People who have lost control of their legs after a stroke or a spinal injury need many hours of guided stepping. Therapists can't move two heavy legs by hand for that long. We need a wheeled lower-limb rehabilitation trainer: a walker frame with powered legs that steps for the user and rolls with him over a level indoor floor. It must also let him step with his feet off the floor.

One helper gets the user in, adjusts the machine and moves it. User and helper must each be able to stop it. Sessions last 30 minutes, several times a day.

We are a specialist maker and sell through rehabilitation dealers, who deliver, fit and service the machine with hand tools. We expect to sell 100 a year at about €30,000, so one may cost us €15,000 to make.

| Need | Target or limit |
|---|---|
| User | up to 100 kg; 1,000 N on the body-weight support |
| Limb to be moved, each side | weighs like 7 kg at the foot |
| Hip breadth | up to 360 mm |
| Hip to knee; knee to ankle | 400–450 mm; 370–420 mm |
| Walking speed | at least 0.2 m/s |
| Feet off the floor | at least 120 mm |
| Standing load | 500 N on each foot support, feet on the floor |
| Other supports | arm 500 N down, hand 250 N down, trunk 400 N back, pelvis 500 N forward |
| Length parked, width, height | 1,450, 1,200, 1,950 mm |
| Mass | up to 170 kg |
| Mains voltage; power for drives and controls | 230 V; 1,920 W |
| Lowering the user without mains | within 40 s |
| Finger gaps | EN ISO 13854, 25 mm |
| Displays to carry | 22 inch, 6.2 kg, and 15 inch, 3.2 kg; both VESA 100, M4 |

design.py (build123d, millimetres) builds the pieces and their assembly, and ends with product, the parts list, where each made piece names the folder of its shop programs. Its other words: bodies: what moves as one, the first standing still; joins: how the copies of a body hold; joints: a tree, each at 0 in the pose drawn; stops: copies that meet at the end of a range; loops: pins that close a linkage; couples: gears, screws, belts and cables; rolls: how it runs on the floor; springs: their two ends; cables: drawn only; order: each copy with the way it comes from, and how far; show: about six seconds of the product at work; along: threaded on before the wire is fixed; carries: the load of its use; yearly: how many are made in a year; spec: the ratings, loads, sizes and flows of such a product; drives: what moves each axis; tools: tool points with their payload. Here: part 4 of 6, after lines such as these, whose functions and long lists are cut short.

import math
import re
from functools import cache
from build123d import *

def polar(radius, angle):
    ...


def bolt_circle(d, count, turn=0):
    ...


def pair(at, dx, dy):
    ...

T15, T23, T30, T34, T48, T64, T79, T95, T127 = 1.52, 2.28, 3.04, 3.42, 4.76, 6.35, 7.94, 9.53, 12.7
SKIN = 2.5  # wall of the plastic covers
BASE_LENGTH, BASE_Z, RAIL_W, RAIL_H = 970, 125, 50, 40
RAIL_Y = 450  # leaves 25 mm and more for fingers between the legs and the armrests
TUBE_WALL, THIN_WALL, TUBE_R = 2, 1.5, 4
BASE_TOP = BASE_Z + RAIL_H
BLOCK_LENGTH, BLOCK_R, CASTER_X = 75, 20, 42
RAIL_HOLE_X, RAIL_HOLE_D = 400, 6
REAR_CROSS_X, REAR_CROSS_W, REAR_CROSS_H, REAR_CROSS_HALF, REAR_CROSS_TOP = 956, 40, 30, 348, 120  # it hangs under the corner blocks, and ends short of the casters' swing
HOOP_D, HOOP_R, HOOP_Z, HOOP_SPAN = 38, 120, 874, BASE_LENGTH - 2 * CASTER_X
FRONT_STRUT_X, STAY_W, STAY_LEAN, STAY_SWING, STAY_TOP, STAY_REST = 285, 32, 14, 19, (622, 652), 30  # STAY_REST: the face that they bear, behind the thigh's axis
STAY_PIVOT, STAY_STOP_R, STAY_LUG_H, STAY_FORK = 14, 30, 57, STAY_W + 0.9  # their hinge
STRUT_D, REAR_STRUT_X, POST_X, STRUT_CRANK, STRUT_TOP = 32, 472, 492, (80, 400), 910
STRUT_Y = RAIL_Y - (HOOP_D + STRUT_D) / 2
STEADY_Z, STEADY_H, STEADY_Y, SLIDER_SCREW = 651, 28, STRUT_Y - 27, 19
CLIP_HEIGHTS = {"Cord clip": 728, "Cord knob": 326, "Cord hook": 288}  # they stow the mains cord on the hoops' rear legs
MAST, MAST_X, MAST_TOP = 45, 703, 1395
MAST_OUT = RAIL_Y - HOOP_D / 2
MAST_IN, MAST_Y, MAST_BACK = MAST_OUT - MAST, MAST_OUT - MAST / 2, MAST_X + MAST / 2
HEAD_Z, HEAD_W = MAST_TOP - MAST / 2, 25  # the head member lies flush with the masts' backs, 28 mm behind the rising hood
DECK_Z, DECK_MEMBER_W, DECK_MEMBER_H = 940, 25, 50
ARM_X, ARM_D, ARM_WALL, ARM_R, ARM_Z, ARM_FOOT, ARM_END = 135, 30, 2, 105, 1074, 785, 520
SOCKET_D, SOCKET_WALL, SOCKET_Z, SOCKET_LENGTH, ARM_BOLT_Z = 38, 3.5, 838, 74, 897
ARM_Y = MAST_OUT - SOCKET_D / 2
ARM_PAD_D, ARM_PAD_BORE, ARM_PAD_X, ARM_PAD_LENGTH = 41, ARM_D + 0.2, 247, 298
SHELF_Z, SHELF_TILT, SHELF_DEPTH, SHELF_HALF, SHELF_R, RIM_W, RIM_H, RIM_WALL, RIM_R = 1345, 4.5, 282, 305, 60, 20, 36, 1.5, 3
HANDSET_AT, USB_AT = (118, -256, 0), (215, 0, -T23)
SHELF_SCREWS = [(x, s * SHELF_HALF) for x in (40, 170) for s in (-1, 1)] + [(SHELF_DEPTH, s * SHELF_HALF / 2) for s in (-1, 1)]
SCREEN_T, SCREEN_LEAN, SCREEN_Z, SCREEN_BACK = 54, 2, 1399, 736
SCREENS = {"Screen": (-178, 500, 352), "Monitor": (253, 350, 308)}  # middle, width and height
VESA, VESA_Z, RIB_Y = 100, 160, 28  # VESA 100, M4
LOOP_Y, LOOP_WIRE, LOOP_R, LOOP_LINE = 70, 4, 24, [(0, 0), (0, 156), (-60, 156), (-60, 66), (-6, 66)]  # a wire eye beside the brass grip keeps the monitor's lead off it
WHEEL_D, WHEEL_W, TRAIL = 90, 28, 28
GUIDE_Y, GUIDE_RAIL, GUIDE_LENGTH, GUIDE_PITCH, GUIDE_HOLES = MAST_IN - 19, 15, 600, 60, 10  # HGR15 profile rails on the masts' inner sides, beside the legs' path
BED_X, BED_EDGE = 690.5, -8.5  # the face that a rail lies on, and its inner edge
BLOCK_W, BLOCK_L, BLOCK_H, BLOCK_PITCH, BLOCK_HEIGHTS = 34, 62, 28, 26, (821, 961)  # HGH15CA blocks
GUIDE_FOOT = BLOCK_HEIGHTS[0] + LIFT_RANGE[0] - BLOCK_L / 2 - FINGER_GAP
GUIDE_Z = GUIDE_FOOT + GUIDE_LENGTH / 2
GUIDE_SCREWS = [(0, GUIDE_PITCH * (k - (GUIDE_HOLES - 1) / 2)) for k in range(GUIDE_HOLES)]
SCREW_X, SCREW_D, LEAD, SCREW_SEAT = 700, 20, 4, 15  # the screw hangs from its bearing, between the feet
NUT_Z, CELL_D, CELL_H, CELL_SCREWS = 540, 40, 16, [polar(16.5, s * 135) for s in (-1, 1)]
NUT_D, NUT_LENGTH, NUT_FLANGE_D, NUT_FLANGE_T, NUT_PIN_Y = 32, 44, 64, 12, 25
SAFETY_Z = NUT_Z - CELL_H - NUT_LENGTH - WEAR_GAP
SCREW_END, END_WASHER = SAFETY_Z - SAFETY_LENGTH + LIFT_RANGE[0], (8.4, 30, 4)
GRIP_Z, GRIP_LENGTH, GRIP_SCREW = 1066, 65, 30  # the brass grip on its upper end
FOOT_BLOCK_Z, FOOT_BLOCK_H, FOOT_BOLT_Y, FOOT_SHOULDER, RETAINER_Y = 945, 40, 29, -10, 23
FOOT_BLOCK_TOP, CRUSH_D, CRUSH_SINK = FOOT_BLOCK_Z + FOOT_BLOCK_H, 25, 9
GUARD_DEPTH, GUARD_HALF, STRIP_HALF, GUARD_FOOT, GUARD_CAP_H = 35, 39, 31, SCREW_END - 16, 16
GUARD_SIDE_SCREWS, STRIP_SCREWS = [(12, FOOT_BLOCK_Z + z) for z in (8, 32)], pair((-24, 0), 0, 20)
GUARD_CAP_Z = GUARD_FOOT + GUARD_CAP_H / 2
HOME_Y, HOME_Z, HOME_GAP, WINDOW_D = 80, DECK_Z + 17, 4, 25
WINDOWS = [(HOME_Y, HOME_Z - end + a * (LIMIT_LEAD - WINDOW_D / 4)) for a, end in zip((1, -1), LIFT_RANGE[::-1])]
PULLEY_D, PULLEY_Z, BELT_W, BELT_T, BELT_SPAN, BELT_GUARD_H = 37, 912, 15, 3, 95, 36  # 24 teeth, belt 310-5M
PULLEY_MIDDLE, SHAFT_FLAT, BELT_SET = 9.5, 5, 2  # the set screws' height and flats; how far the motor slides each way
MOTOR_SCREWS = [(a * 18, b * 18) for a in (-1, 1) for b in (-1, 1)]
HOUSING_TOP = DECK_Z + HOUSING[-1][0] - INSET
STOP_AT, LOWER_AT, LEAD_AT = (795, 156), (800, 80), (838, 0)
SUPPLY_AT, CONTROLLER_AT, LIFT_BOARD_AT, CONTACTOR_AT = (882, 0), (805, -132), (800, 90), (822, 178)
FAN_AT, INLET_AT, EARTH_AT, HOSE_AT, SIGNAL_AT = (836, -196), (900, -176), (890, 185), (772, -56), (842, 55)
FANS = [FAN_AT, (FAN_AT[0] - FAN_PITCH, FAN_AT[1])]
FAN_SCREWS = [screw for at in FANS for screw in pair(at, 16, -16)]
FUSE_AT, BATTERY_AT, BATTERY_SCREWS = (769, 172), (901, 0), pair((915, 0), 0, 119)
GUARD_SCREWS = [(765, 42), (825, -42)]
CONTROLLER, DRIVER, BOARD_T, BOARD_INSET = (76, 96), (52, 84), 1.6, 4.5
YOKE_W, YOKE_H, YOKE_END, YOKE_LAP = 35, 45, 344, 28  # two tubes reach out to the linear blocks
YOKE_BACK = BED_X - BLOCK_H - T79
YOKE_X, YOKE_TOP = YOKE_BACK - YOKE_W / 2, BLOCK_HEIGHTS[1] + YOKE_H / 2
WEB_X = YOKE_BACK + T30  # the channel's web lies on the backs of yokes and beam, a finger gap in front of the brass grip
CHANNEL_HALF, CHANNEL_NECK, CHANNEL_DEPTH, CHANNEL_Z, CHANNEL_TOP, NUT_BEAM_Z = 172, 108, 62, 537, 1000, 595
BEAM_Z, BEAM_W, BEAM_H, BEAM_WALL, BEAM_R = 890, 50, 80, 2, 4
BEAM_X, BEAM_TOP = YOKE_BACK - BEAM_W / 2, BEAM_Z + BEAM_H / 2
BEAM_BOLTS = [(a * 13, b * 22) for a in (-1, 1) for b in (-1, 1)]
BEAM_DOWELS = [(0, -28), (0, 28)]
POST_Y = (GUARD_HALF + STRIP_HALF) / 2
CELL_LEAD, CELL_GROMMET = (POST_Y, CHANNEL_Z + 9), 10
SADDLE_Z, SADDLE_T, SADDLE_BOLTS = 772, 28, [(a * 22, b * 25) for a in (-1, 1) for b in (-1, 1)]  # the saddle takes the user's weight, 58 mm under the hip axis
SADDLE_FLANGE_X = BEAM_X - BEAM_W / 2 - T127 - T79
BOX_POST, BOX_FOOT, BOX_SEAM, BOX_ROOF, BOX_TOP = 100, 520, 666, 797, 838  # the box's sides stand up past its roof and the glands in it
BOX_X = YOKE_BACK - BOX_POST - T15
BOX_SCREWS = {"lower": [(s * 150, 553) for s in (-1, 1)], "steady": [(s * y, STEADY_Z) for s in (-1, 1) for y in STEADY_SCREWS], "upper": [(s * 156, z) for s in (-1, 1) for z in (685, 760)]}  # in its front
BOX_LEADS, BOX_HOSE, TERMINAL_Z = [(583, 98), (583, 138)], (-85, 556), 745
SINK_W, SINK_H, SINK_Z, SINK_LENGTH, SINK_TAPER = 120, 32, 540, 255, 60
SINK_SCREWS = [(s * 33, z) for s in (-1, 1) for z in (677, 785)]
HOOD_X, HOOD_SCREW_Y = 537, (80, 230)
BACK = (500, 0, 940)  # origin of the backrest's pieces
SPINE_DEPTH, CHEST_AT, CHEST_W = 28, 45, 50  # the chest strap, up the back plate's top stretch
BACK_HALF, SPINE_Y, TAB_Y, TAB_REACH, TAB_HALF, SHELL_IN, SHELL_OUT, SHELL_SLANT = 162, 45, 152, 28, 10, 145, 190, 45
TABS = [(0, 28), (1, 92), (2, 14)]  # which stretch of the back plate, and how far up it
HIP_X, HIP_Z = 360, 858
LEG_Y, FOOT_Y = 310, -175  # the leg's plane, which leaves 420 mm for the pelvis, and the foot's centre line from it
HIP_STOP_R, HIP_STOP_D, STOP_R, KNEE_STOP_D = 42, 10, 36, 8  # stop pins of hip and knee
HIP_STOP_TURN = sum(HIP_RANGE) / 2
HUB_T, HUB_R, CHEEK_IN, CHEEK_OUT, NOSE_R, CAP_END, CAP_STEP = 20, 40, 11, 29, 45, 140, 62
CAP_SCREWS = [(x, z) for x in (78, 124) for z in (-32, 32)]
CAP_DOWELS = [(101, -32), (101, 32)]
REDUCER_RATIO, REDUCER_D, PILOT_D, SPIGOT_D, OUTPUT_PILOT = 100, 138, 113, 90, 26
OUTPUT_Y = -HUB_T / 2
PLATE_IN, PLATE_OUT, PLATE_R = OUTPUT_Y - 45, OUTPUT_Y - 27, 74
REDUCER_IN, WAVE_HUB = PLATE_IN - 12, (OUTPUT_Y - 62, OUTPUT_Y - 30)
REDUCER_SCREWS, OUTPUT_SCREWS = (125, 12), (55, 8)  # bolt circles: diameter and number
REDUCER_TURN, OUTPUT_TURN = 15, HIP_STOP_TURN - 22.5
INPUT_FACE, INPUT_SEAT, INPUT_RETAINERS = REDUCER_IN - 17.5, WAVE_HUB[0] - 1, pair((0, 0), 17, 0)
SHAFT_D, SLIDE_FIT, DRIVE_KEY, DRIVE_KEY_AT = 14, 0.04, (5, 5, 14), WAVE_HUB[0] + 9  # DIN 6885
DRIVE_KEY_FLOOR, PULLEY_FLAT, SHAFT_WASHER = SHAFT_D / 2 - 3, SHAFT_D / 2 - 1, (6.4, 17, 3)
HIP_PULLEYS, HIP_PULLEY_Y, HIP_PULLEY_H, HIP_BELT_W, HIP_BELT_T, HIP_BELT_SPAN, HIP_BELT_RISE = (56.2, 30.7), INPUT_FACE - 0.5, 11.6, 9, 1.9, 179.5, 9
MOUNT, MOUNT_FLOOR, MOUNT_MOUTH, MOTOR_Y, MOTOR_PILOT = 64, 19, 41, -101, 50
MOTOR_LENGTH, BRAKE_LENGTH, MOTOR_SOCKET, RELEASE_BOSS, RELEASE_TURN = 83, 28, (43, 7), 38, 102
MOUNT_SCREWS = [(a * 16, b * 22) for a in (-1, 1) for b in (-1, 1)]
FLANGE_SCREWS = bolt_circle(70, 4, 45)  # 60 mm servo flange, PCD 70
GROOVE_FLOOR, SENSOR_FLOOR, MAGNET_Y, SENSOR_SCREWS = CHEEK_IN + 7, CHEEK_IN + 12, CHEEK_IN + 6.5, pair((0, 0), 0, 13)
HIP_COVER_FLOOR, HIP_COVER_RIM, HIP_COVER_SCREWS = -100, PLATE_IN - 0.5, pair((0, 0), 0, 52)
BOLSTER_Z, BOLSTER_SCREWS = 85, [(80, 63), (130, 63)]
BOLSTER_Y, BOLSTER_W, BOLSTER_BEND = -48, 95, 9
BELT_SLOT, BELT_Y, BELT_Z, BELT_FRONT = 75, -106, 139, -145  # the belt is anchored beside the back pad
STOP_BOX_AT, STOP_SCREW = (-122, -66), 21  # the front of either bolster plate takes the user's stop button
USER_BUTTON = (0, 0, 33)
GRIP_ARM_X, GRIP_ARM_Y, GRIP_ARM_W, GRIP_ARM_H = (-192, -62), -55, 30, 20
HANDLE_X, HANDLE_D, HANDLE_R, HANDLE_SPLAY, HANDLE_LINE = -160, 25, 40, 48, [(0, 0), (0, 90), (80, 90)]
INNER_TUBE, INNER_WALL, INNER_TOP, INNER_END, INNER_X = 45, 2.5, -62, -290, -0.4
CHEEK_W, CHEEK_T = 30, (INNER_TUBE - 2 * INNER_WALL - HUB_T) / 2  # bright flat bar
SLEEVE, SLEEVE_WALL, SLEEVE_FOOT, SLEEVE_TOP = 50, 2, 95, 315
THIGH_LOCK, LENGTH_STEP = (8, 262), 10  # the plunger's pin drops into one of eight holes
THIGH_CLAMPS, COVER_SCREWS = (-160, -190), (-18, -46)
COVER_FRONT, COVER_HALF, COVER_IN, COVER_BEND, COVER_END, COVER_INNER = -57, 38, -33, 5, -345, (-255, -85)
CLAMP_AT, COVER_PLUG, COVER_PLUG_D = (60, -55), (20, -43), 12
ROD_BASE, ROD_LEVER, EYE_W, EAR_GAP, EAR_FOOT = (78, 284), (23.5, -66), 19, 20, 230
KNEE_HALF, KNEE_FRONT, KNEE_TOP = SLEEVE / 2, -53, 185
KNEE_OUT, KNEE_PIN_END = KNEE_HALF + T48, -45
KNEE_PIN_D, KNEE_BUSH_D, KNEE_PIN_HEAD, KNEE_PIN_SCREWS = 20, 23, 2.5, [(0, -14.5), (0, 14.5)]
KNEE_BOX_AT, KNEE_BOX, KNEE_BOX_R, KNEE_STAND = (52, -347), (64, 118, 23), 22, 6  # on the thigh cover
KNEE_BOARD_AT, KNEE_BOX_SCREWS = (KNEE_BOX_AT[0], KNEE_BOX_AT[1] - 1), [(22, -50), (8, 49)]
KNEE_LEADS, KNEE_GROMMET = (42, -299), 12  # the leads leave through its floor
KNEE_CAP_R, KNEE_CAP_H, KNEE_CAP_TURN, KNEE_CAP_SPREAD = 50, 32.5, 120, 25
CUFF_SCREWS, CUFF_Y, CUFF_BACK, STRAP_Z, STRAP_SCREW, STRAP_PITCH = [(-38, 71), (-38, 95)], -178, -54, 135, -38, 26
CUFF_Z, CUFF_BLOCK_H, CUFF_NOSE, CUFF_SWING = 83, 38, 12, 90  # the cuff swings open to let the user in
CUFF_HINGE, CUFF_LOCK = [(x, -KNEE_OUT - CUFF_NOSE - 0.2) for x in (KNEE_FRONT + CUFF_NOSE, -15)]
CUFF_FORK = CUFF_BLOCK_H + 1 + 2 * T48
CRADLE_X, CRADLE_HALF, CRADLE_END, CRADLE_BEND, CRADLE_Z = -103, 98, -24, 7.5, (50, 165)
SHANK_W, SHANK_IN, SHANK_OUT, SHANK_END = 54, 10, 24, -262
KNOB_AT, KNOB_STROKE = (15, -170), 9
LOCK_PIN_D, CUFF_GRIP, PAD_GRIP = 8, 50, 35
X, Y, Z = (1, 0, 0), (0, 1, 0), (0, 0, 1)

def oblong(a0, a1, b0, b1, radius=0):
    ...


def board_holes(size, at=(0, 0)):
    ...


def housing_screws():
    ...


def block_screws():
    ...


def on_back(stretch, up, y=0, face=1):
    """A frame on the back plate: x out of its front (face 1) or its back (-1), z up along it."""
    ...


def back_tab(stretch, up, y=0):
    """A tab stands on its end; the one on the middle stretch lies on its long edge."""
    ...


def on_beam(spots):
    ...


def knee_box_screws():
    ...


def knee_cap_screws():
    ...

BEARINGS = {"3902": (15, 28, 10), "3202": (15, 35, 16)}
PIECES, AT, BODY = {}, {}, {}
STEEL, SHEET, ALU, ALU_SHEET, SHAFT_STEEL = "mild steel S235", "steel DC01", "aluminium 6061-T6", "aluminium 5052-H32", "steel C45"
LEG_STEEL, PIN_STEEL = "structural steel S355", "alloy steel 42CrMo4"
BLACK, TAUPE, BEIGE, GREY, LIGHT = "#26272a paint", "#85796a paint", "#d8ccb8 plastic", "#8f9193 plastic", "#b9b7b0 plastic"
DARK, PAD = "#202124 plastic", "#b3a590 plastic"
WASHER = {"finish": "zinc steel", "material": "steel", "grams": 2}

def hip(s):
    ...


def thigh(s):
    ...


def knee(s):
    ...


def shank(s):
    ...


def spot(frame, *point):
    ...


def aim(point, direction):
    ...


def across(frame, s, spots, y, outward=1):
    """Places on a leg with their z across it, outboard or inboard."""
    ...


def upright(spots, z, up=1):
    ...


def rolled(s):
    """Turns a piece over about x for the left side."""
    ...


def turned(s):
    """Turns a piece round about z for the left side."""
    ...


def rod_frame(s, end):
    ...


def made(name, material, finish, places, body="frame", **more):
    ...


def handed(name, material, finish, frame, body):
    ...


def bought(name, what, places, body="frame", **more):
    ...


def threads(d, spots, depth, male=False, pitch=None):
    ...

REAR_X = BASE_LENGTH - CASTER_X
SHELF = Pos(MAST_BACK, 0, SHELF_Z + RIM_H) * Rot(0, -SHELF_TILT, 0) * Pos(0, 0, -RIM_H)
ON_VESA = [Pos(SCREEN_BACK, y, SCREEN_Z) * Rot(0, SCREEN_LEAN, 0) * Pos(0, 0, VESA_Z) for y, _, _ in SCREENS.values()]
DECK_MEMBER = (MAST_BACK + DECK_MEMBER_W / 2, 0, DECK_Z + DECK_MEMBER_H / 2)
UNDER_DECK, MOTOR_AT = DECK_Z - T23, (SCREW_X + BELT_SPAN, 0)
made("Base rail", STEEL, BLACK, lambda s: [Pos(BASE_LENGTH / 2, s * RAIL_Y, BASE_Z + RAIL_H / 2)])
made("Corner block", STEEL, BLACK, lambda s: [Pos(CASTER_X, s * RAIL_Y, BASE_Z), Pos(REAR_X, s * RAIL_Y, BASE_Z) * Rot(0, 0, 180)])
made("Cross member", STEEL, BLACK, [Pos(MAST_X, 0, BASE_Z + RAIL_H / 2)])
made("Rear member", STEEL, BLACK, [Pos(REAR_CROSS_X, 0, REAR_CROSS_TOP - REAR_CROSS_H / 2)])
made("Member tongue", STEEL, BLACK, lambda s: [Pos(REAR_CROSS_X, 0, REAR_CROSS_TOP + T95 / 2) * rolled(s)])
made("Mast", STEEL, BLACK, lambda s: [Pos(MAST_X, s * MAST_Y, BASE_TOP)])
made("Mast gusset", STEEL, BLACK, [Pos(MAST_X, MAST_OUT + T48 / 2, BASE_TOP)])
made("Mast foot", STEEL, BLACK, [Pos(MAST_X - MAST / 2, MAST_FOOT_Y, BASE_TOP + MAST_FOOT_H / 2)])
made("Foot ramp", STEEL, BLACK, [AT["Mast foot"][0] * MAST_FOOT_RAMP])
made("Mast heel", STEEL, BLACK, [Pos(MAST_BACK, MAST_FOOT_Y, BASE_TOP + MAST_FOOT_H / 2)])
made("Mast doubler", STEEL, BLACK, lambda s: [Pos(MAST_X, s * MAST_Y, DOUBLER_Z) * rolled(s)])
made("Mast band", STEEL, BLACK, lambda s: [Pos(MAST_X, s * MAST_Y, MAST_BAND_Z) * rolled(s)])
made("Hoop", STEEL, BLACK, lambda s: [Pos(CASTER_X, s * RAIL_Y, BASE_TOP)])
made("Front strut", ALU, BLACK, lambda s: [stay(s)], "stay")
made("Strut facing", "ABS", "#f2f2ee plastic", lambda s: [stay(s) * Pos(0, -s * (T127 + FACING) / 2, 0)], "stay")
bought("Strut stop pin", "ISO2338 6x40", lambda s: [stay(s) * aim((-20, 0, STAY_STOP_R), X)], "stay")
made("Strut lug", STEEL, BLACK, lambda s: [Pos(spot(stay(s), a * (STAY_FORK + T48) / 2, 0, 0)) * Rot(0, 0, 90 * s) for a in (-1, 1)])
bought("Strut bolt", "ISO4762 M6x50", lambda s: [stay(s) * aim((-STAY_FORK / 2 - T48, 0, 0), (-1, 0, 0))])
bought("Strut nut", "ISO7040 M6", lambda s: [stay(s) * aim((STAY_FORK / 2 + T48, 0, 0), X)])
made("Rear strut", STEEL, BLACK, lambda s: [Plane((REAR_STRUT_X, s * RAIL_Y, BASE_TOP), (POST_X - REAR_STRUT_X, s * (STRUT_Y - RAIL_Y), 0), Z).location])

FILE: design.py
made("Strut gusset", STEEL, BLACK, lambda s: [Pos(FRONT_STRUT_X + STAY_FORK / 2 + T48, s * (RAIL_Y - 17), BASE_TOP), Pos(REAR_STRUT_X - STRUT_D / 2, s * RAIL_Y, BASE_TOP) * Rot(0, 0, 180)])
made("Head member", LEG_STEEL, BLACK, [Pos(MAST_BACK - HEAD_W / 2, 0, HEAD_Z)])
made("Rail bed", STEEL, BLACK, lambda s: [Pos(BED_X, s * GUIDE_Y, GUIDE_Z) * rolled(s)])
made("Rail stop", STEEL, BLACK, lambda s: [Pos(BED_X, s * GUIDE_Y, GUIDE_FOOT - T79 / 2) * rolled(s)])
made("Deck member", STEEL, BLACK, [Pos(DECK_MEMBER)])
made("Crush sleeve", STEEL, BLACK, lambda s: [Pos(DECK_MEMBER) * Pos(0, s * FOOT_BOLT_Y, 0) * Rot(0, 0, 90)])
made("Deck", STEEL, BLACK, [Pos(0, 0, DECK_Z)])
made("Armrest socket", LEG_STEEL, BLACK, lambda s: [Pos(ARM_X, s * ARM_Y, SOCKET_Z)])
made("Socket gusset", STEEL, BLACK, lambda s: [Pos(ARM_X + math.sqrt(T48 * (SOCKET_D - T48)), s * (MAST_OUT - T48 / 2), HOOP_Z)])
made("Shelf rim", STEEL, BLACK, [SHELF * Pos(0, 0, RIM_H / 2)])
made("Shelf brace", STEEL, BLACK, lambda s: [Pos(MAST_BACK, s * (SHELF_HALF + (RIM_W + T30) / 2), 0)])
made("Lead loop", STEEL, "#8b8778 paint", [Pos(DECK_MEMBER[0], LOOP_Y, DECK_Z + DECK_MEMBER_H)])
made("Screen rib", STEEL, BLACK, [Pos(MAST_BACK, y + s * RIB_Y, SCREEN_Z) for y, _, _ in SCREENS.values() for s in (-1, 1)])
made("Screen plate", STEEL, BLACK, ON_VESA)
bought("Mast plug", "tube plug 45 x 45", lambda s: [Pos(MAST_X, s * MAST_Y, MAST_TOP)], finish=DARK, material="HDPE", grams=12)
bought("Member plug", "tube plug 25 x 50", lambda s: [Plane((DECK_MEMBER[0], s * MAST_OUT, DECK_MEMBER[2]), X, (0, s, 0)).location], finish=DARK, material="HDPE", grams=8)
bought("Strut plug", "tube plug 32 round", lambda s: [Pos(POST_X, s * STRUT_Y, STRUT_TOP)], finish=DARK, material="HDPE", grams=6)
bought("Rear plug", "tube plug 40 x 30", lambda s: [AT["Rear member"][0] * Plane((0, s * REAR_CROSS_HALF, 0), X, (0, s, 0)).location], finish=DARK, material="HDPE", grams=8)
bought("Rail plug", f"flat hole plug {RAIL_HOLE_D} mm", lambda s: [aim((RAIL_HOLE_X, s * RAIL_Y, z), (0, 0, up)) for z, up in ((BASE_TOP, 1), (BASE_Z, -1))], finish=DARK, material="HDPE", grams=0.2)
made("Park mark", STEEL, "#b4b5b0 paint", lambda s: [Pos(POST_X, s * (MAST_OUT + T23 / 2), STEADY_Z)])
for (clip, height), side in zip(CLIP_HEIGHTS.items(), (-1, 1, 1)):
    made(clip, "PA12", LIGHT if side < 0 else "#4a4b4a plastic", [Pos(REAR_X - HOOP_D / 2, side * RAIL_Y, height)])
bought("Clip screw", "TAPPING 4.2x13", [AT[clip][0] * aim((-4, 0, 0), (-1, 0, 0)) for clip in CLIP_HEIGHTS])

# Casters: the way each one trails
SWIVELS = {"Front": (CASTER_X, {-1: -52, 1: -75}), "Rear": (REAR_X, {-1: 0, 1: -110})}
for end, (caster_x, swivel) in SWIVELS.items():
    caster = "swivel caster 90 mm, M12 stem, 150 kg" + ", with total brake" * (end == "Rear")
    forks = {s: Pos(caster_x, s * RAIL_Y, 0) * Rot(0, 0, swivel[s]) for s in (-1, 1)}
    bought(f"{end} caster stem", caster, lambda s: [Pos(caster_x, s * RAIL_Y, 0)], finish="zinc steel", material="steel", grams=90, threads=threads(12, [(0, 0, BASE_Z)], (0, 0, 25), True))
    bought(f"{end} caster fork", caster, lambda s: [forks[s]], f"{end.lower()} fork", finish="#b4b5b0 paint", material="steel", grams=450)
    bought(f"{end} caster wheel", caster, lambda s: [forks[s] * Pos(TRAIL, 0, WHEEL_D / 2)], f"{end.lower()} wheel", finish="#8d8370 plastic", material="PA6", grams=170)

# Armrests, shelf and screen
made("Armrest", LEG_STEEL, BLACK, lambda s: [Pos(ARM_X, s * ARM_Y, ARM_FOOT)])
bought("Armrest plug", "tube plug 30 round", lambda s: upright([(ARM_X, s * ARM_Y)], ARM_FOOT, -1), finish=DARK, material="HDPE", grams=5)
made("Armrest pad", "foam", DARK, [Pos(ARM_PAD_X, -ARM_Y, ARM_Z)])
made("Long armrest pad", "foam", DARK, [Pos(ARM_X + ARM_R, ARM_Y, ARM_Z - ARM_R)])
bought("Armrest washer", "ISO7089 M6", lambda s: [aim((ARM_X + a * SOCKET_D / 2, s * ARM_Y, ARM_BOLT_Z), (a, 0, 0)) for a in (-1, 1)])
bought("Armrest bolt", "ISO4762 M6x50", lambda s: [aim((ARM_X - SOCKET_D / 2 - 1.6, s * ARM_Y, ARM_BOLT_Z), (-1, 0, 0))])
bought("Armrest nut", "ISO7040 M6", lambda s: [aim((ARM_X + SOCKET_D / 2 + 1.6, s * ARM_Y, ARM_BOLT_Z), X)])
made("Shelf plate", ALU_SHEET, "#a9aba6 paint", [SHELF])
bought("Shelf screw", "TAPPING 4.2x13", [SHELF * at for at in upright(SHELF_SCREWS, -T23, -1)])
bought("Handset", "wired handset 5 V, 6 keys", [SHELF * Pos(HANDSET_AT)], finish=DARK, material="ABS", grams=160)
bought("Shelf socket", "USB socket box 5 V, self-adhesive", [SHELF * Pos(USB_AT)], finish="#5c5e5c plastic", material="ABS", grams=45)
VESA_HOLES = [(0, y, z) for y, z, _ in oblong(-VESA / 2, VESA / 2, -VESA / 2, VESA / 2)]
DISPLAYS = [("touch panel computer 22 inch, 24 V 35 W, VESA 100", 5600, 600), ("monitor 15 inch, 10 W by USB-C, VESA 100", 2900, 300)]  # with the grams of case and glass
for name, at, (display, case, glass) in zip(SCREENS, ON_VESA, DISPLAYS):
    bought(name, display, [at], finish="#2b2d32 plastic", material="ABS", grams=case, threads=threads(4, VESA_HOLES, (-10, 0, 0)))
    bought(f"{name} glass", display, [at], finish="#8fa8c8 plastic", material="glass", grams=glass)
bought("Screen screw", "ISO7380 M4x10", [at * aim((T30, y, z), X) for at in ON_VESA for _, y, z in VESA_HOLES])

# Lift
LEAD_SCREW, LIFT_MOTOR = "lead screw Tr20x4 with bronze flange nut and safety nut, ends machined", "DC planetary gear motor 24 V 100 W 3000 rpm, 16:1, with absolute multi-turn encoder"
GUIDE, LIFT_BEARING = f"profile rail guide HGR15 x {GUIDE_LENGTH} with two HGH15CA blocks, 14 kN each", "double-row angular contact ball bearing 3202-2RS"
bought("Guide rail", GUIDE, lambda s: [Pos(BED_X, s * GUIDE_Y, GUIDE_Z)], finish="steel", material="steel", grams=870)
bought("Rail screw", "ISO4762 M4x16", lambda s: [aim((BED_X + 5.3 - GUIDE_RAIL, s * GUIDE_Y, GUIDE_Z + z), (-1, 0, 0)) for _, z in GUIDE_SCREWS])
made("Screw foot", ALU, "aluminium", [Pos(SCREW_X, 0, FOOT_BLOCK_Z)])
bought("Foot bolt", "ISO4762 M8x30", lambda s: [aim((MAST_BACK + DECK_MEMBER_W - CRUSH_SINK, s * FOOT_BOLT_Y, DECK_MEMBER[2]), X)])
bought("Lift bearing outer", LIFT_BEARING, [Pos(SCREW_X, 0, FOOT_BLOCK_TOP - BEARINGS["3202"][2])], finish="steel", material="steel", grams=44)
bought("Lift bearing inner", LIFT_BEARING, AT["Lift bearing outer"], "lift screw", finish="steel", material="steel", grams=22)
bought("Retainer washer", "washer DIN 9021 M5", upright(pair((SCREW_X, 0), 0, RETAINER_Y), FOOT_BLOCK_TOP), **WASHER)
bought("Retainer screw", "ISO7380 M5x8", upright(pair((SCREW_X, 0), 0, RETAINER_Y), FOOT_BLOCK_TOP + 1.2))
bought("Lead screw", LEAD_SCREW, [Pos(SCREW_X, 0, 0)], "lift screw", finish="steel", material="steel", grams=1180,
       threads=threads(SCREW_SEAT, [(0, 0, FOOT_BLOCK_TOP - 1)], (0, 0, 12), True, 1) + threads(8, [(0, 0, SCREW_END)], (0, 0, 20)))
bought("Lift nut", LEAD_SCREW, [Pos(SCREW_X, 0, NUT_Z - CELL_H)], "carriage", finish="brass", material="phosphor bronze", grams=420)
bought("Safety nut", LEAD_SCREW, [Pos(SCREW_X, 0, SAFETY_Z)], "carriage", finish="brass", material="phosphor bronze", grams=90)
bought("End washer", "shaft end washer {} x {} x {}".format(*END_WASHER), upright([(SCREW_X, 0)], SCREW_END, -1), "lift screw", **WASHER | {"grams": 20})
bought("End screw", "ISO7380 M8x20", upright([(SCREW_X, 0)], SCREW_END - END_WASHER[2], -1), "lift screw")
bought("Load cell", "ring load cell 5 kN, 22 x 40 x 16, with amplifier 5 V", [Pos(SCREW_X, 0, NUT_Z)], "carriage", finish="steel", material="stainless steel 304", grams=90, threads=threads(3, [(x, y, 0) for x, y in CELL_SCREWS], (0, 0, -6)))
bought("Cell screw", "ISO4762 M3x16", upright([(SCREW_X + x, y) for x, y in CELL_SCREWS], NUT_Z + T127), "carriage")
bought("Nut pin", "ISO2338 8x80", upright(pair((SCREW_X, 0), 0, NUT_PIN_Y), NUT_Z + T127, -1), "carriage")
made("Screw guard", ALU_SHEET, BLACK, [Pos(SCREW_X, 0, 0)])
made("Guard strip", ALU_SHEET, BLACK, [Pos(SCREW_X, 0, 0)])
made("Guard cap", "PA12", DARK, [Pos(SCREW_X, 0, GUARD_CAP_Z)])
bought("Guard side screw", "ISO7380 M4x8", lambda s: [aim((SCREW_X + x, s * (GUARD_HALF + T15), z), (0, s, 0)) for x, z in GUARD_SIDE_SCREWS])
bought("Strip screw", "ISO7380 M4x10", upright([(SCREW_X + x, y) for x, y in STRIP_SCREWS], FOOT_BLOCK_TOP + T30))
bought("Guard cap screw", "TAPPING 3.5x13", [aim((SCREW_X, s * (GUARD_HALF + T15), GUARD_CAP_Z), (0, s, 0)) for s in (-1, 1)] + [aim((SCREW_X - GUARD_DEPTH - T30, 0, GUARD_CAP_Z), (-1, 0, 0))])
made("Screw spacer", "free-cutting steel 11SMnPb30", "zinc steel", [Pos(SCREW_X, 0, PULLEY_Z + BELT_W + 4) * Rot(90, 0, 0)], "lift screw")
bought("Screw nut", "self-locking shaft nut GUK M15 x 1", upright([(SCREW_X, 0)], FOOT_BLOCK_TOP), "lift screw", finish="zinc steel", material="steel", grams=14, threads=threads(SCREW_SEAT, [(0, 0, 0)], (0, 0, 8.6), pitch=1))
made("Lift grip", "brass C360", "brass", [Plane((SCREW_X, 0, GRIP_Z), (-1, 0, 0), Y).location], "lift screw")
bought("Grip screw", "ISO4026 M5x10", [aim((SCREW_X, SHAFT_FLAT + 10, GRIP_Z + GRIP_SCREW), Y)], "lift screw")
for pulley, pulley_x, bore, shaft in (("Screw pulley", SCREW_X, SCREW_SEAT, "lift screw"), ("Motor pulley", MOTOR_AT[0], 12, "lift motor shaft")):
    bought(pulley, f"timing pulley 24-5M-15, bore {bore}, tapped M5", [Pos(pulley_x, 0, PULLEY_Z)], shaft, finish="aluminium", material="aluminium", grams=55, threads=threads(5, [(0, bore / 2, PULLEY_MIDDLE)], (0, (PULLEY_D - bore) / 2, 0)))
    bought(f"{pulley} screw", "ISO4026 M5x10", [aim((pulley_x, bore / 2 + 9, PULLEY_Z + PULLEY_MIDDLE), Y)], shaft)
bought("Lift belt", "timing belt 310-5M-15", [Pos(SCREW_X, 0, PULLEY_Z + 2)], finish="black rubber", material="rubber", grams=18)
bought("Lift motor", LIFT_MOTOR, [Pos(*MOTOR_AT, DECK_Z)], finish="blackened steel", material="steel", grams=1500, threads=threads(5, [(x, y, 0) for x, y in MOTOR_SCREWS], (0, 0, 10)))
bought("Lift motor shaft", LIFT_MOTOR, AT["Lift motor"], "lift motor shaft", finish="steel", material="steel", grams=45)
bought("Lift motor screw", "ISO7380 M5x10", upright([(MOTOR_AT[0] + x, y) for x, y in MOTOR_SCREWS], UNDER_DECK, -1))
made("Belt guard", "PA12", DARK, [Pos(0, 0, UNDER_DECK)])
bought("Guard screw", "ISO7380 M4x8", upright(GUARD_SCREWS, UNDER_DECK - 3, -1))
bought("Home switch", "inductive proximity switch 24 V, range 8 mm", [Pos(MAST_BACK, HOME_Y, HOME_Z)], finish="#d8a21c plastic", material="PBT-GF30", grams=40, threads=threads(5, [(0, 0, 0)], (-13, 0, 0)))
bought("Switch screw", "ISO4762 M5x12", [aim((MAST_BACK + TUBE_WALL, HOME_Y, HOME_Z), X)])

# Grey housing and what it holds
STAND = 8  # board standoffs
DECK_BOARD_HOLES = board_holes(CONTROLLER, CONTROLLER_AT) + board_holes(DRIVER, LIFT_BOARD_AT)
STOP_SWITCH, GLAND = "emergency stop button 22 mm, 2 NC, 24 V 3 A", "conduit gland M25 with lock nut"
made("Housing", "ABS V0", GREY, [Pos(0, 0, DECK_Z)])
made("Top panel", ALU_SHEET, "#3a3b3d paint", [Pos(0, 0, DECK_Z)])
bought("Housing screw", "ISO7380 M4x8", [Pos(0, 0, DECK_Z) * plane.location for plane in housing_screws()])
bought("Deck nut", "CLINCH M4", [Pos(0, 0, DECK_Z) * plane.location * aim((0, 0, -SKIN - T23), (0, 0, -1)) for plane in housing_screws()]
       + upright(GUARD_SCREWS + BATTERY_SCREWS + pair(INLET_AT, 22, 0), DECK_Z) + upright(pair(CONTACTOR_AT, 30, 0), UNDER_DECK, -1))
bought("Fan nut", "CLINCH M3", upright(FAN_SCREWS, DECK_Z))
bought("Stop switch", STOP_SWITCH, [Pos(*STOP_AT, HOUSING_TOP + T15)], finish=DARK, material="PC", grams=45, threads=threads(22, [(0, 0, 0)], (0, 0, -13), True, 1.5))
bought("Stop nut", "lock nut M22 x 1.5, nylon", upright([STOP_AT, LOWER_AT], HOUSING_TOP - SKIN, -1), finish=DARK, material="PA6", grams=3, threads=threads(22, [(0, 0, 0)], (0, 0, 5), pitch=1.5))
bought("Stop button", STOP_SWITCH, AT["Stop switch"], finish="#b3201a plastic", material="PC", grams=15)
LOWER_SWITCH = "push button 22 mm, hold to run, 2 changeover contacts 24 V 10 A and 1 NO"
bought("Lowering switch", LOWER_SWITCH, [Pos(*LOWER_AT, HOUSING_TOP + T15)], finish=DARK, material="PC", grams=45, threads=threads(22, [(0, 0, 0)], (0, 0, -13), True, 1.5))
bought("Lowering button", LOWER_SWITCH, AT["Lowering switch"], finish=DARK, material="PC", grams=5)
bought("Battery", "sealed lead-acid battery pack 24 V 1.2 Ah, with step-up float charger, low-charge buzzer and 10 A fuse", [Pos(0, 0, UNDER_DECK)], finish="#4a453e plastic", material="ABS", grams=1350)
bought("Battery screw", "ISO4762 M4x10", upright(BATTERY_SCREWS, UNDER_DECK - 4, -1))
bought("Top grommet", "grommet 20 x 16 for 4 mm", [Pos(*LEAD_AT, HOUSING_TOP + T15)], finish="black rubber", material="rubber", grams=2)
bought("Deck grommet", "grommet 20 x 16 for 2.3 mm", upright([SIGNAL_AT], UNDER_DECK, -1), finish="black rubber", material="rubber", grams=2)
bought("Supply", "modular medical power supply 230 V, 1920 W, enclosed: 24 V 76 A with enable input and soft start, and 24 V 4 A with its own current limit", [Pos(*SUPPLY_AT, DECK_Z)], finish="aluminium", material="aluminium", grams=1950, threads=threads(4, [(0, s * 100, 0) for s in (-1, 1)], (0, 0, 8)))
bought("Supply screw", "ISO7380 M4x8", upright(pair(SUPPLY_AT, 0, 100), UNDER_DECK, -1))
bought("Contactor", "DC contactor 100 A with mirror contact, coil 24 V 4 W", [Pos(*CONTACTOR_AT, DECK_Z)], finish=DARK, material="PBT-GF30", grams=190)
bought("Contactor screw", "ISO4762 M4x10", upright(pair(CONTACTOR_AT, 30, 0), DECK_Z + 4))
bought("Lift fuse", "blade fuse holder with 10 A fuse, self-adhesive", [Pos(*FUSE_AT, DECK_Z)], finish=DARK, material="PA6", grams=15)
bought("Fan", "fan 40 mm 24 V 3 W, 20 m3/h, with finger guard", [Pos(*at, UNDER_DECK) for at in FANS], finish="#4a453e plastic", material="PBT-GF30", grams=45)
bought("Fan screw", "ISO4762 M3x40", upright(FAN_SCREWS, UNDER_DECK - 36, -1))
bought("Mains inlet", "mains inlet box IEC C14 with switch, two 10 A fuses and medical filter", [Pos(*INLET_AT, UNDER_DECK)], finish="#5a5248 paint", material="steel", grams=280)
bought("Inlet screw", "ISO4762 M4x10", upright(pair(INLET_AT, 22, 0), UNDER_DECK - 4, -1))
bought("Earth stud", "ISO7380 M4x12", upright([EARTH_AT], UNDER_DECK, -1))
bought("Earth washer", "toothed washer DIN 6798 A 4.3", upright([EARTH_AT], DECK_Z), **WASHER | {"grams": 0.2})
bought("Earth nut", "ISO4032 M4", upright([EARTH_AT], DECK_Z + 0.5))
bought("Deck standoff", f"STANDOFF M3x{STAND}", upright(DECK_BOARD_HOLES, UNDER_DECK))
made("Controller board", "FR4", "#1d6b3a plastic", [Pos(*CONTROLLER_AT, UNDER_DECK + STAND)])
made("Lift driver", "FR4", "#1d6b3a plastic", [Pos(*LIFT_BOARD_AT, UNDER_DECK + STAND)], folder="driver_board")
bought("Lowering relay", "relay 24 V 10 A for printed circuits, soldered and glued on", [AT["Lift driver"][0] * Pos(0, -15, BOARD_T)], finish=DARK, material="PBT-GF30", grams=15)
bought("Deck board screw", "ISO7380 M3x6", upright(DECK_BOARD_HOLES, UNDER_DECK + STAND + BOARD_T))
GLAND_THREAD, NUT_THREAD = threads(25, [(0, 0, 0)], (0, 0, -10), True, 1.5), threads(25, [(0, 0, 0)], (0, 0, 5), pitch=1.5)
bought("Deck gland", GLAND, upright([HOSE_AT], UNDER_DECK, -1), finish=DARK, material="PA6", grams=16, threads=GLAND_THREAD)
bought("Deck gland nut", "lock nut M25 x 1.5, nylon", upright([HOSE_AT], DECK_Z), finish=DARK, material="PA6", grams=4, threads=NUT_THREAD)

# Carriage
BEAM_END_Y = LEG_Y + PLATE_IN - T79 / 2
BLOCK_THREADS = threads(4, [(-BLOCK_H, y, z) for y, z in block_screws()], (6.5, 0, 0))
made("Carriage channel", LEG_STEEL, BLACK, [Pos(WEB_X, 0, 0)], "carriage")
made("Window plug", "ABS", DARK, [Pos(WEB_X, y, z) for y, z in WINDOWS], "carriage")
bought("Cell grommet", "grommet 10 x 6 for 3 mm", [aim((YOKE_BACK, *CELL_LEAD), (-1, 0, 0))], "carriage", finish="black rubber", material="rubber", grams=1)
made("Cross beam", STEEL, BLACK, [Pos(BEAM_X, 0, BEAM_Z)], "carriage")
made("Beam end", STEEL, BLACK, lambda s: [Pos(BEAM_X, s * BEAM_END_Y, BEAM_Z)], "carriage")
bought("Beam dowel", "ISO2338 10x20", lambda s: across(hip, s, on_beam(BEAM_DOWELS), PLATE_IN - T79), "carriage")
made("Yoke", LEG_STEEL, BLACK, [Pos(YOKE_X, 0, z) for z in BLOCK_HEIGHTS], "carriage")
made("Block plate", LEG_STEEL, BLACK, lambda s: [Pos(BED_X - BLOCK_H, s * GUIDE_Y, z) * rolled(s) for z in BLOCK_HEIGHTS], "carriage")
bought("Yoke plug", "tube plug 35 x 45", lambda s: [Plane((YOKE_X, s * YOKE_END, z), X, (0, s, 0)).location for z in BLOCK_HEIGHTS], "carriage", finish=DARK, material="HDPE", grams=10)
made("Nut beam", LEG_STEEL, BLACK, [Pos(YOKE_X, 0, NUT_BEAM_Z)], "carriage")
made("Nut post", STEEL, BLACK, lambda s: [Pos(SCREW_X, s * POST_Y, 0)], "carriage")
made("Nut plate", STEEL, BLACK, [Pos(SCREW_X, 0, NUT_Z)], "carriage")
made("Spine", STEEL, BLACK, lambda s: [Pos(BACK) * Pos(0, s * SPINE_Y, 0)], "carriage")
made("Back plate", STEEL, BLACK, [Pos(BACK)], "carriage")

made("Back tab", STEEL, BLACK, lambda s: [Pos(BACK) * back_tab(*tab, s * TAB_Y) for tab in TABS], "carriage")
bought("Linear block", GUIDE, lambda s: [Pos(BED_X, s * GUIDE_Y, z) for z in BLOCK_HEIGHTS], "carriage", finish="blackened steel", material="steel", grams=180, threads=BLOCK_THREADS)
bought("Block screw", "ISO4762 M4x12", lambda s: [aim((YOKE_BACK, s * GUIDE_Y + y, height + z), (-1, 0, 0)) for height in BLOCK_HEIGHTS for y, z in block_screws()], "carriage")
made("Saddle boss", STEEL, BLACK, [Pos(BEAM_X - BEAM_W / 2, 0, BEAM_Z)], "carriage")
made("Saddle flange", LEG_STEEL, BLACK, [Pos(SADDLE_FLANGE_X, 0, BEAM_Z)], "carriage")
made("Saddle arm", LEG_STEEL, BLACK, [Pos()], "carriage")
made("Saddle plate", STEEL, BLACK, [Pos(0, 0, SADDLE_Z)], "carriage")
made("Saddle", "foam", DARK, [Pos(0, 0, SADDLE_Z)], "carriage")
bought("Saddle bolt", "ISO4762 M8x20", [aim((SADDLE_FLANGE_X, y, BEAM_Z + z), (-1, 0, 0)) for y, z in SADDLE_BOLTS], "carriage")
bought("Box gland", GLAND, [aim((WEB_X, *BOX_HOSE), X)], "carriage", finish=DARK, material="PA6", grams=16, threads=GLAND_THREAD)
bought("Box gland nut", "lock nut M25 x 1.5, nylon", [aim((YOKE_BACK, *BOX_HOSE), (-1, 0, 0)) * Rot(0, 0, 30)], "carriage", finish=DARK, material="PA6", grams=4, threads=NUT_THREAD)
bought("Terminal block", "fused terminal block 8 ways 80 A, a 25 A blade fuse for each hip and knee", [Pos(YOKE_BACK, 0, TERMINAL_Z)], "carriage", finish="#77797b plastic", material="PA6", grams=130)
bought("Terminal screw", "ISO4762 M4x8", [aim((YOKE_BACK - 5, y, z), (-1, 0, 0)) for y, z in pair((0, TERMINAL_Z), 58, 0)], "carriage")
made("Lower box cover", ALU_SHEET, BLACK, [Pos(BOX_X, 0, 0)], "carriage")
made("Upper box cover", ALU_SHEET, BLACK, [Pos(BOX_X, 0, 0)], "carriage")
bought("Box post", f"hexagon spacer M4 x {BOX_POST}, male and female", [aim((YOKE_BACK, y, z), (-1, 0, 0)) for row in BOX_SCREWS.values() for y, z in row], "carriage", finish="zinc steel", material="steel", grams=32,
       threads=threads(4, [(0, 0, 0)], (0, 0, -T30), True) + threads(4, [(0, 0, BOX_POST)], (0, 0, -10)))
bought("Box screw", "ISO7380 M4x8", [aim((BOX_X, y, z), (-1, 0, 0)) for y, z in BOX_SCREWS["lower"] + BOX_SCREWS["upper"]], "carriage")
made("Steady arm", STEEL, "zinc steel", lambda s: [Pos(0, 0, STEADY_Z) * rolled(s)], "carriage")
bought("Steady screw", "ISO7380 M4x12", [aim((BOX_X - T30, y, z), (-1, 0, 0)) for y, z in BOX_SCREWS["steady"]], "carriage")
handed("slider", "PA12", LIGHT, lambda s: Pos(POST_X, s * STRUT_Y, STEADY_Z), "carriage")
bought("Slider screw", "TAPPING 4.2x13", lambda s: [aim((POST_X + a * SLIDER_SCREW, s * (STEADY_Y - T30), STEADY_Z), (0, -s, 0)) for a in (-1, 1)], "carriage")
bought("Roof gland", "cable gland M25 with two-hole insert", lambda s: upright([(x, s * y) for x, y in BOX_LEADS], BOX_ROOF), "carriage", finish=DARK, material="PA6", grams=18, threads=GLAND_THREAD)
bought("Roof gland nut", "lock nut M25 x 1.5, nylon", lambda s: upright([(x, s * y) for x, y in BOX_LEADS], BOX_ROOF - T15, -1), "carriage", finish=DARK, material="PA6", grams=4, threads=NUT_THREAD)
made("Heat sink", "aluminium 6063-T6", "aluminium", [Pos(BOX_X, 0, SINK_Z)], "carriage")
DRIVER_Z = (SINK_SCREWS[0][1] + SINK_SCREWS[1][1]) / 2
bought("Servo driver", "servo driver 24 V 20 A (40 A peak), CAN, with analogue input, brake output and regeneration clamp", lambda s: [Pos(BOX_X + T15, s * SINK_SCREWS[-1][0], DRIVER_Z)], "carriage", finish="#30343c plastic", material="aluminium", grams=260)
bought("Driver screw", "ISO4762 M4x10", [aim((BOX_X + T15 + 3, y, z), X) for y, z in SINK_SCREWS], "carriage")
handed("hood", "PA12", "#85878a plastic", lambda s: Pos(HOOD_X, 0, BEAM_TOP), "carriage")
bought("Hood screw", "TAPPING 3.5x9.5", lambda s: upright([(YOKE_X, s * y) for y in HOOD_SCREW_Y], YOKE_TOP + 4), "carriage")
handed("back shell", "PA12", "#cfc8bb plastic", lambda s: Pos(BACK) * Rot(0, SHELL_SLANT, 0), "carriage")
bought("Shell screw", "ISO4762 M4x8", lambda s: [aim(spot(Pos(BACK) * back_tab(*tab, s * (TAB_Y + T48 / 2 + 4)), TAB_REACH, 0, 0), (0, s, 0)) for tab in TABS], "carriage")
made("Back pad", "foam", PAD, [Pos(BACK)], "carriage")
made("Spine pad", "foam", BEIGE, [Pos(BACK) * on_back(2, 122, face=-1) * Rot(0, 90, 0)], "carriage")
made("Chest strap", "fabric", "black fabric", [Pos(BACK) * on_back(2, CHEST_AT)], "carriage")
handed("bolster plate", STEEL, BLACK, hip, "carriage")
made("Grip arm", STEEL, BLACK, lambda s: [hip(s) * Pos(0, s * GRIP_ARM_Y, BOLSTER_Z - GRIP_ARM_H / 2)], "carriage")
bought("Grip arm plug", "tube plug 30 x 20", lambda s: [AT["Grip arm"][s > 0] * Plane((x, 0, 0), Y, (a, 0, 0)).location for x, a in zip(GRIP_ARM_X, (-1, 1))], "carriage", finish=DARK, material="HDPE", grams=4)
made("Handle", STEEL, BLACK, lambda s: [hip(s) * Pos(HANDLE_X, s * GRIP_ARM_Y, BOLSTER_Z) * Rot(0, 0, s * HANDLE_SPLAY)], "carriage")
bought("Handle plug", "tube plug 25 round", [at * aim((HANDLE_LINE[-1][0], 0, HANDLE_LINE[-1][1]), X) for at in AT["Handle"]], "carriage", finish=DARK, material="HDPE", grams=4)
bought("Bolster screw", "ISO4762 M8x20", lambda s: across(hip, s, BOLSTER_SCREWS, PLATE_OUT + T64), "carriage")
made("Bolster", "foam", BEIGE, lambda s: [hip(s) * Pos(0, s * BOLSTER_Y, BOLSTER_Z + T64)], "carriage")
made("Belt half", "fabric", "black fabric", lambda s: [hip(s) * Pos(0, 0, BELT_Z) * rolled(s)], "carriage")
bought("Buckle", "steel push-button belt buckle 50 mm, adjustable at both ends", [Pos(HIP_X + BELT_FRONT + 4, 0, HIP_Z + BELT_Z)], "carriage", finish=DARK, material="steel", grams=140)
STOP_BOX, STOP_STATION = hip(1) * Pos(*STOP_BOX_AT, BOLSTER_Z + T64), "emergency stop station, 3 NC, 24 V 3 A"
bought("User stop box", STOP_STATION, [STOP_BOX], "carriage", finish=DARK, material="PC", grams=110)
bought("User stop button", STOP_STATION, [STOP_BOX * Pos(USER_BUTTON)], "carriage", finish="#b3201a plastic", material="PC", grams=15)
bought("User stop screw", "ISO4762 M4x10", [STOP_BOX * Pos(0, s * STOP_SCREW, 4.5) for s in (-1, 1)], "carriage")

# Hips
REDUCER = f"strain wave reducer unit, size 32, {REDUCER_RATIO}:1, 178 N m (433 peak), light build, with cross roller output bearing for 580 N m (as CSG-32-100-2UH-LW)"
SERVO = "servo motor 24 V 400 W 3000 rpm, 60 mm, with encoder and 1.6 N m brake with hand release"
HIP_BEARING, AXIS, RELEASE = "double-row angular contact ball bearing 3902-2RS", [(0, 0)], (RELEASE_BOSS, 0, MOTOR_LENGTH + BRAKE_LENGTH / 2)


def belt_line(s):
    return hip(s) * Rot(0, -HIP_BELT_RISE, 0)


def mount(s):
    return belt_line(s) * Pos(HIP_BELT_SPAN, 0, 0)


def motor(s, turn=-HIP_BELT_RISE):
    """Its z points inboard, and its x so far below the rear."""
    return across(lambda s: mount(s) * Rot(0, turn + HIP_BELT_RISE, 0), s, AXIS, MOTOR_Y, -1)


def inboard(frame, s):
    """Turned so that y points inboard."""
    return frame(s) * turned(-s)


def on_pulley(frame, s):
    return inboard(frame, s) * Pos(0, HIP_PULLEY_H - HIP_PULLEY_Y, 0) * Rot(90, 0, 0)


handed("hip plate", ALU, BLACK, hip, "carriage")
handed("hip cap", ALU, TAUPE, hip, "carriage")
bought("Beam bolt", "ISO4762 M8x30", lambda s: across(hip, s, on_beam(BEAM_BOLTS), PLATE_OUT), "carriage")
bought("Cap screw", "ISO4762 M8x70", lambda s: across(hip, s, CAP_SCREWS, CHEEK_OUT - 9), "carriage")
bought("Cap dowel", "ISO2338 6x18", lambda s: across(hip, s, CAP_DOWELS, PLATE_OUT - 9), "carriage")
bought("Reducer case", REDUCER, lambda s: [belt_line(s) * rolled(s)], "carriage", finish="aluminium", material="aluminium", grams=1150)
bought("Reducer output", REDUCER, lambda s: [thigh(s) * Rot(0, -OUTPUT_TURN, 0) * rolled(s)], "thigh", finish="steel", material="steel", grams=700, threads=threads(10, [(x, OUTPUT_Y, z) for x, z in bolt_circle(*OUTPUT_SCREWS)], (0, -15, 0)))
bought("Reducer input", REDUCER, lambda s: [hip(s) * turned(s)], "hip input", finish="steel", material="steel", grams=350)
made("Input cover", ALU, "aluminium", lambda s: [belt_line(s) * rolled(s)], "carriage")
bought("Reducer screw", "ISO4762 M6x45", lambda s: across(belt_line, s, bolt_circle(*REDUCER_SCREWS, REDUCER_TURN), INPUT_FACE, -1), "carriage")
bought("Hub screw", "ISO4762 M10x20", lambda s: across(thigh, s, bolt_circle(*OUTPUT_SCREWS, OUTPUT_TURN), HUB_T / 2 - 11), "thigh")
bought("Hip bearing outer", HIP_BEARING, lambda s: across(hip, s, AXIS, INPUT_SEAT, -1), "carriage", finish="steel", material="steel", grams=15)
bought("Hip bearing inner", HIP_BEARING, lambda s: across(hip, s, AXIS, INPUT_SEAT, -1), "hip input", finish="steel", material="steel", grams=8)
bought("Input washer", "washer DIN 9021 M3", lambda s: across(belt_line, s, INPUT_RETAINERS, INPUT_SEAT), "carriage", **WASHER | {"grams": 0.4})
bought("Input screw", "ISO7380 M3x6", lambda s: across(belt_line, s, INPUT_RETAINERS, INPUT_SEAT + 0.8), "carriage")
made("Hip shaft", SHAFT_STEEL, "steel", lambda s: [inboard(hip, s)], "hip input")
bought("Drive key", "parallel key DIN 6885 A {} x {} x {}".format(*DRIVE_KEY), lambda s: [hip(s) * Pos(0, s * DRIVE_KEY_AT, DRIVE_KEY_FLOOR) * rolled(-1)], "hip input", finish="steel", material="steel", grams=3)
bought("Shaft washer", "washer DIN 7349 M6", lambda s: across(hip, s, AXIS, WAVE_HUB[1]), "hip input", **WASHER | {"grams": 5})
bought("Shaft screw", "ISO4762 M6x12", lambda s: across(hip, s, AXIS, WAVE_HUB[1] + SHAFT_WASHER[2]), "hip input")
for pulley, teeth, d, frame, shaft in zip(("Hip pulley", "Servo pulley"), (36, 20), HIP_PULLEYS, (hip, mount), ("hip input", "hip rotor")):
    bought(pulley, f"timing pulley {teeth}-5GT-9, bore {SHAFT_D}, tapped M4", lambda s: [on_pulley(frame, s)], shaft, finish="aluminium", material="aluminium", grams=round(d * d / 43),
           threads=threads(4, [(0, SHAFT_D / 2, HIP_PULLEY_H / 2)], (0, (d - SHAFT_D) / 2, 0)))
    bought(f"{pulley} screw", "ISO4026 M4x6", lambda s: [on_pulley(frame, s) * aim((0, PULLEY_FLAT + 6, HIP_PULLEY_H / 2), Y)], shaft)
bought("Hip belt", "timing belt 500-5GT-9", lambda s: across(belt_line, s, AXIS, HIP_PULLEY_Y - (HIP_PULLEY_H - HIP_BELT_W) / 2, -1), "carriage", finish="black rubber", material="rubber", grams=19)
made("Motor mount", ALU, "aluminium", lambda s: [mount(s) * rolled(s)], "carriage")
bought("Mount washer", "ISO7089 M5", lambda s: across(mount, s, MOUNT_SCREWS, PLATE_OUT - 11), "carriage")
bought("Mount screw", "ISO4762 M5x16", lambda s: across(mount, s, MOUNT_SCREWS, PLATE_OUT - 10), "carriage")
bought("Hip motor case", SERVO, motor, "carriage", finish="#1c1d20 paint", material="aluminium", grams=220)
bought("Hip stator", SERVO, motor, "carriage", finish="copper", material="copper", grams=520)
bought("Hip brake", SERVO, lambda s: motor(s, RELEASE_TURN), "carriage", finish="blackened steel", material="steel", grams=400, threads=threads(6, [RELEASE], (-10, 0, 0)))
bought("Brake lever", "screw-in lever 8 x 88 with knob, M6", lambda s: [motor(s, RELEASE_TURN)[0] * aim(RELEASE, X)], "carriage", finish="zinc steel", material="steel", grams=35, threads=threads(6, [(0, 0, 0)], (0, 0, -9), True))
bought("Hip encoder", SERVO, motor, "carriage", finish=DARK, material="PBT-GF30", grams=60)
bought("Hip rotor", SERVO, lambda s: motor(s, 90 - HIP_BELT_RISE), "hip rotor", finish="steel", material="steel", grams=400)
bought("Motor screw", "ISO4762 M4x16", lambda s: across(mount, s, FLANGE_SCREWS, MOTOR_Y - 7, -1), "carriage")
made("Magnet holder", ALU, "aluminium", lambda s: [inboard(thigh, s)], "thigh")
bought("Hip magnet", "MAGNET 6x3", lambda s: across(thigh, s, AXIS, MAGNET_Y - 3), "thigh")
bought("Hip sensor", "absolute magnetic angle sensor 5 V, 14 bit", lambda s: [hip(s) * rolled(s)], "carriage", finish="#1d6b3a plastic", material="FR4", grams=8)
bought("Sensor screw", "ISO7380 M3x8", lambda s: across(hip, s, SENSOR_SCREWS, SENSOR_FLOOR - 3, -1), "carriage")
made("Hip cover", "PA12", "#3b3a38 plastic", lambda s: [belt_line(s) * rolled(s)], "carriage")
bought("Hip cover screw", "ISO7380 M4x10", lambda s: across(belt_line, s, HIP_COVER_SCREWS, INPUT_FACE - 3, -1), "carriage")

# Thighs
handed("thigh hub", LEG_STEEL, TAUPE, thigh, "thigh")

made("Hub cheek", LEG_STEEL, TAUPE, lambda s: [thigh(s) * Pos(INNER_X, a * (HUB_T + CHEEK_T) / 2, 0) for a in (s, -s)], "thigh")
made("Thigh tube", LEG_STEEL, TAUPE, lambda s: [thigh(s) * Pos(INNER_X, 0, 0)], "thigh")
bought("Hip stop pin", "ISO2338 10x26", lambda s: across(thigh, s, [polar(HIP_STOP_R, HIP_STOP_TURN)], -9), "thigh")
bought("Thigh clamp washer", "ISO7089 M8", lambda s: [thigh(s) * aim((-SLEEVE / 2, 0, z), (-1, 0, 0)) for z in THIGH_CLAMPS], "thigh")
bought("Thigh clamp screw", "ISO4762 M8x20", lambda s: [thigh(s) * aim((-SLEEVE / 2 - 1.6, 0, z), (-1, 0, 0)) for z in THIGH_CLAMPS], "thigh")
handed("thigh cover", ALU_SHEET, TAUPE, thigh, "thigh")
bought("Thigh cover screw", "ISO7380 M5x10", lambda s: [thigh(s) * aim((COVER_FRONT, 0, z), (-1, 0, 0)) for z in COVER_SCREWS], "thigh")
bought("Cover plug", f"flat hole plug {COVER_PLUG_D} mm", lambda s: across(thigh, s, [COVER_PLUG], COVER_HALF), "thigh", finish=DARK, material="HDPE", grams=1)
bought("Cable clamp", "cable clamp block 9 mm", lambda s: [thigh(s) * Pos(CLAMP_AT[0] + 4, s * COVER_HALF, CLAMP_AT[1]) * rolled(s)], "thigh", finish="aluminium", material="aluminium", grams=32)
bought("Cable clamp stud", "STUD M3x10", lambda s: across(thigh, s, [CLAMP_AT], COVER_HALF - T23), "thigh")
bought("Cable clamp nut", "ISO4032 M3", lambda s: across(thigh, s, [CLAMP_AT], COVER_HALF + 4), "thigh")
CARRIER = "knee carrier"
made("Thigh sleeve", LEG_STEEL, TAUPE, lambda s: [knee(s)], CARRIER)
made("Ear plate", LEG_STEEL, TAUPE, lambda s: [knee(s)], CARRIER)
made("Lock boss", LEG_STEEL, TAUPE, lambda s: [knee(s) * Pos(THIGH_LOCK[0], -s * (SLEEVE + T127) / 2, THIGH_LOCK[1])], CARRIER)
PLUNGER = "sprung indexing plunger M12 with star knob, pin 6, stroke 9"
for lock, places, body in (("Thigh lock", lambda s: across(knee, s, [THIGH_LOCK], -SLEEVE / 2 - T127, -1), (CARRIER, "thigh knob")), ("Lock", lambda s: across(shank, s, [KNOB_AT], SHANK_OUT), ("shank", "knob"))):
    bought(f"{lock} sleeve", PLUNGER, places, body[0], finish="blackened steel", material="steel", grams=18, threads=threads(12, [(0, 0, 0)], (0, 0, -13.5), True))
    bought(f"{lock} knob", PLUNGER, places, body[1], finish=DARK, material="PA6-GF30", grams=35)
made("Rod ear", LEG_STEEL, TAUPE, lambda s: [knee(s) * Pos(0, a * (EAR_GAP + T48) / 2, 0) for a in (s, -s)], CARRIER)
made("Outer knee plate", LEG_STEEL, TAUPE, lambda s: [knee(s) * Pos(0, s * (KNEE_HALF + T48 / 2), 0)], CARRIER)
made("Inner knee plate", LEG_STEEL, TAUPE, lambda s: [knee(s) * Pos(0, -s * (KNEE_HALF + T48 / 2), 0)], CARRIER)
made("Knee front", LEG_STEEL, TAUPE, lambda s: [knee(s)], CARRIER)
made("Knee pin", SHAFT_STEEL, TAUPE, lambda s: [knee(s) * turned(s)], CARRIER)
bought("Knee pin screw", "ISO7380 M4x6", lambda s: across(knee, s, KNEE_PIN_SCREWS, KNEE_OUT + KNEE_PIN_HEAD), CARRIER)
bought("Knee bush", "flanged steel-backed PTFE bush 20 x 23 x 11.5", lambda s: [at for a in (1, -1) for at in across(shank, s, AXIS, a * (SHANK_OUT - 1), a)], "shank", finish="steel", material="steel", grams=11)
ANGLE_SENSOR, PUSH_ROD = "angle sensor 3.3 V with lever, M4 stud", "ball-screw servo actuator 24 V 400 W, 3000 N, 110 mm/s, stroke 130, continuous duty, with CAN driver, load cell, brake with release lever and two settable end switches"
bought("Knee sensor", ANGLE_SENSOR, lambda s: across(knee, s, AXIS, KNEE_PIN_END, -1), CARRIER, finish=DARK, material="PBT-GF30", grams=16, threads=threads(4, [(0, 0, 0)], (0, 0, -7), True))
bought("Sensor arm", ANGLE_SENSOR, lambda s: [shank(s) * Pos(0, s * (KNEE_PIN_END - 4.5), 0)], "shank", finish="steel", material="steel", grams=18)
made("Knee cap", "PA12", "#85796a plastic", lambda s: [knee(s) * Pos(0, -s * KNEE_OUT, 0) * Rot(0, -KNEE_CAP_TURN, 0) * rolled(s)], CARRIER)
bought("Knee cap screw", "ISO4762 M4x8", lambda s: across(knee, s, knee_cap_screws(), -KNEE_OUT - 4, -1), CARRIER)
bought("Push rod case", PUSH_ROD, lambda s: [rod_frame(s, 0)], "rod case", finish="#1c1d20 paint", material="aluminium", grams=2000)
bought("Push rod", PUSH_ROD, lambda s: [rod_frame(s, 1)], "rod", finish="chrome", material="steel", grams=250)
made("Ear pin", SHAFT_STEEL, "zinc steel", lambda s: [knee(s) * Pos(ROD_BASE[0], s * (EAR_GAP / 2 + T48), ROD_BASE[1]) * turned(s)], CARRIER)
bought("Ear clip", "DIN6799 8", lambda s: across(knee, s, [ROD_BASE], -EAR_GAP / 2 - T48 - 0.15, -1), CARRIER)
made("Cover slide", "PA12", DARK, lambda s: [thigh(s) * Pos(0, s * (COVER_HALF - T23 + KNEE_OUT + 0.4) / 2, 0)], "thigh")
bought("Knee standoff", f"STANDOFF M3x{KNEE_STAND}", lambda s: across(thigh, s, board_holes(DRIVER, KNEE_BOARD_AT) + knee_box_screws(), COVER_HALF - T23), "thigh")
bought("Knee grommet", "grommet 12 x 8 for 2.3 mm", lambda s: across(thigh, s, [KNEE_LEADS], COVER_HALF - T23, -1), "thigh", finish="black rubber", material="rubber", grams=1)
KNEE_BOARD_Y = COVER_HALF - T23 + KNEE_STAND
made("Knee board", "FR4", "#1d6b3a plastic", lambda s: [thigh(s) * Plane((KNEE_BOARD_AT[0], s * KNEE_BOARD_Y, KNEE_BOARD_AT[1]), (-s, 0, 0), (0, s, 0)).location], "thigh")
bought("Knee board screw", "ISO7380 M3x6", lambda s: across(thigh, s, board_holes(DRIVER, KNEE_BOARD_AT), KNEE_BOARD_Y + BOARD_T), "thigh")
handed("knee box", "PA12", LIGHT, lambda s: thigh(s) * Pos(0, s * COVER_HALF, 0), "thigh")
bought("Knee box screw", "ISO4762 M3x16", lambda s: across(thigh, s, knee_box_screws(), KNEE_BOARD_Y + 11), "thigh")

# Cuffs


def on_fork(s, at, z):
    return knee(s) * Pos(at[0], s * at[1], CUFF_Z + z)


made("Cuff lug", LEG_STEEL, TAUPE, lambda s: [on_fork(s, (0, 0), a * (CUFF_FORK - T48) / 2) * rolled(s) for a in (-1, 1)], CARRIER)
made("Cuff hinge pin", SHAFT_STEEL, "zinc steel", lambda s: [on_fork(s, CUFF_HINGE, CUFF_FORK / 2) * Rot(90, 0, 0)], CARRIER)
bought("Cuff clip", "DIN6799 6", lambda s: [on_fork(s, CUFF_HINGE, -CUFF_FORK / 2 - 0.45) * rolled(-1)], CARRIER)
bought("Cuff pin", f"ball-lock pin 8 x {CUFF_GRIP}", lambda s: [on_fork(s, CUFF_LOCK, CUFF_FORK / 2)], "cuff pin", finish="steel", material="stainless steel 304", grams=34)
made("Cuff block", ALU, BLACK, lambda s: [on_fork(s, (0, 0), 0) * rolled(s)], "cuff")
made("Cuff cradle", ALU_SHEET, BLACK, lambda s: [knee(s) * Pos(0, s * CUFF_Y, 0)], "cuff")
bought("Cuff screw", "ISO7380 M6x16", lambda s: across(knee, s, CUFF_SCREWS, CUFF_Y + CRADLE_HALF - T48, -1), "cuff")
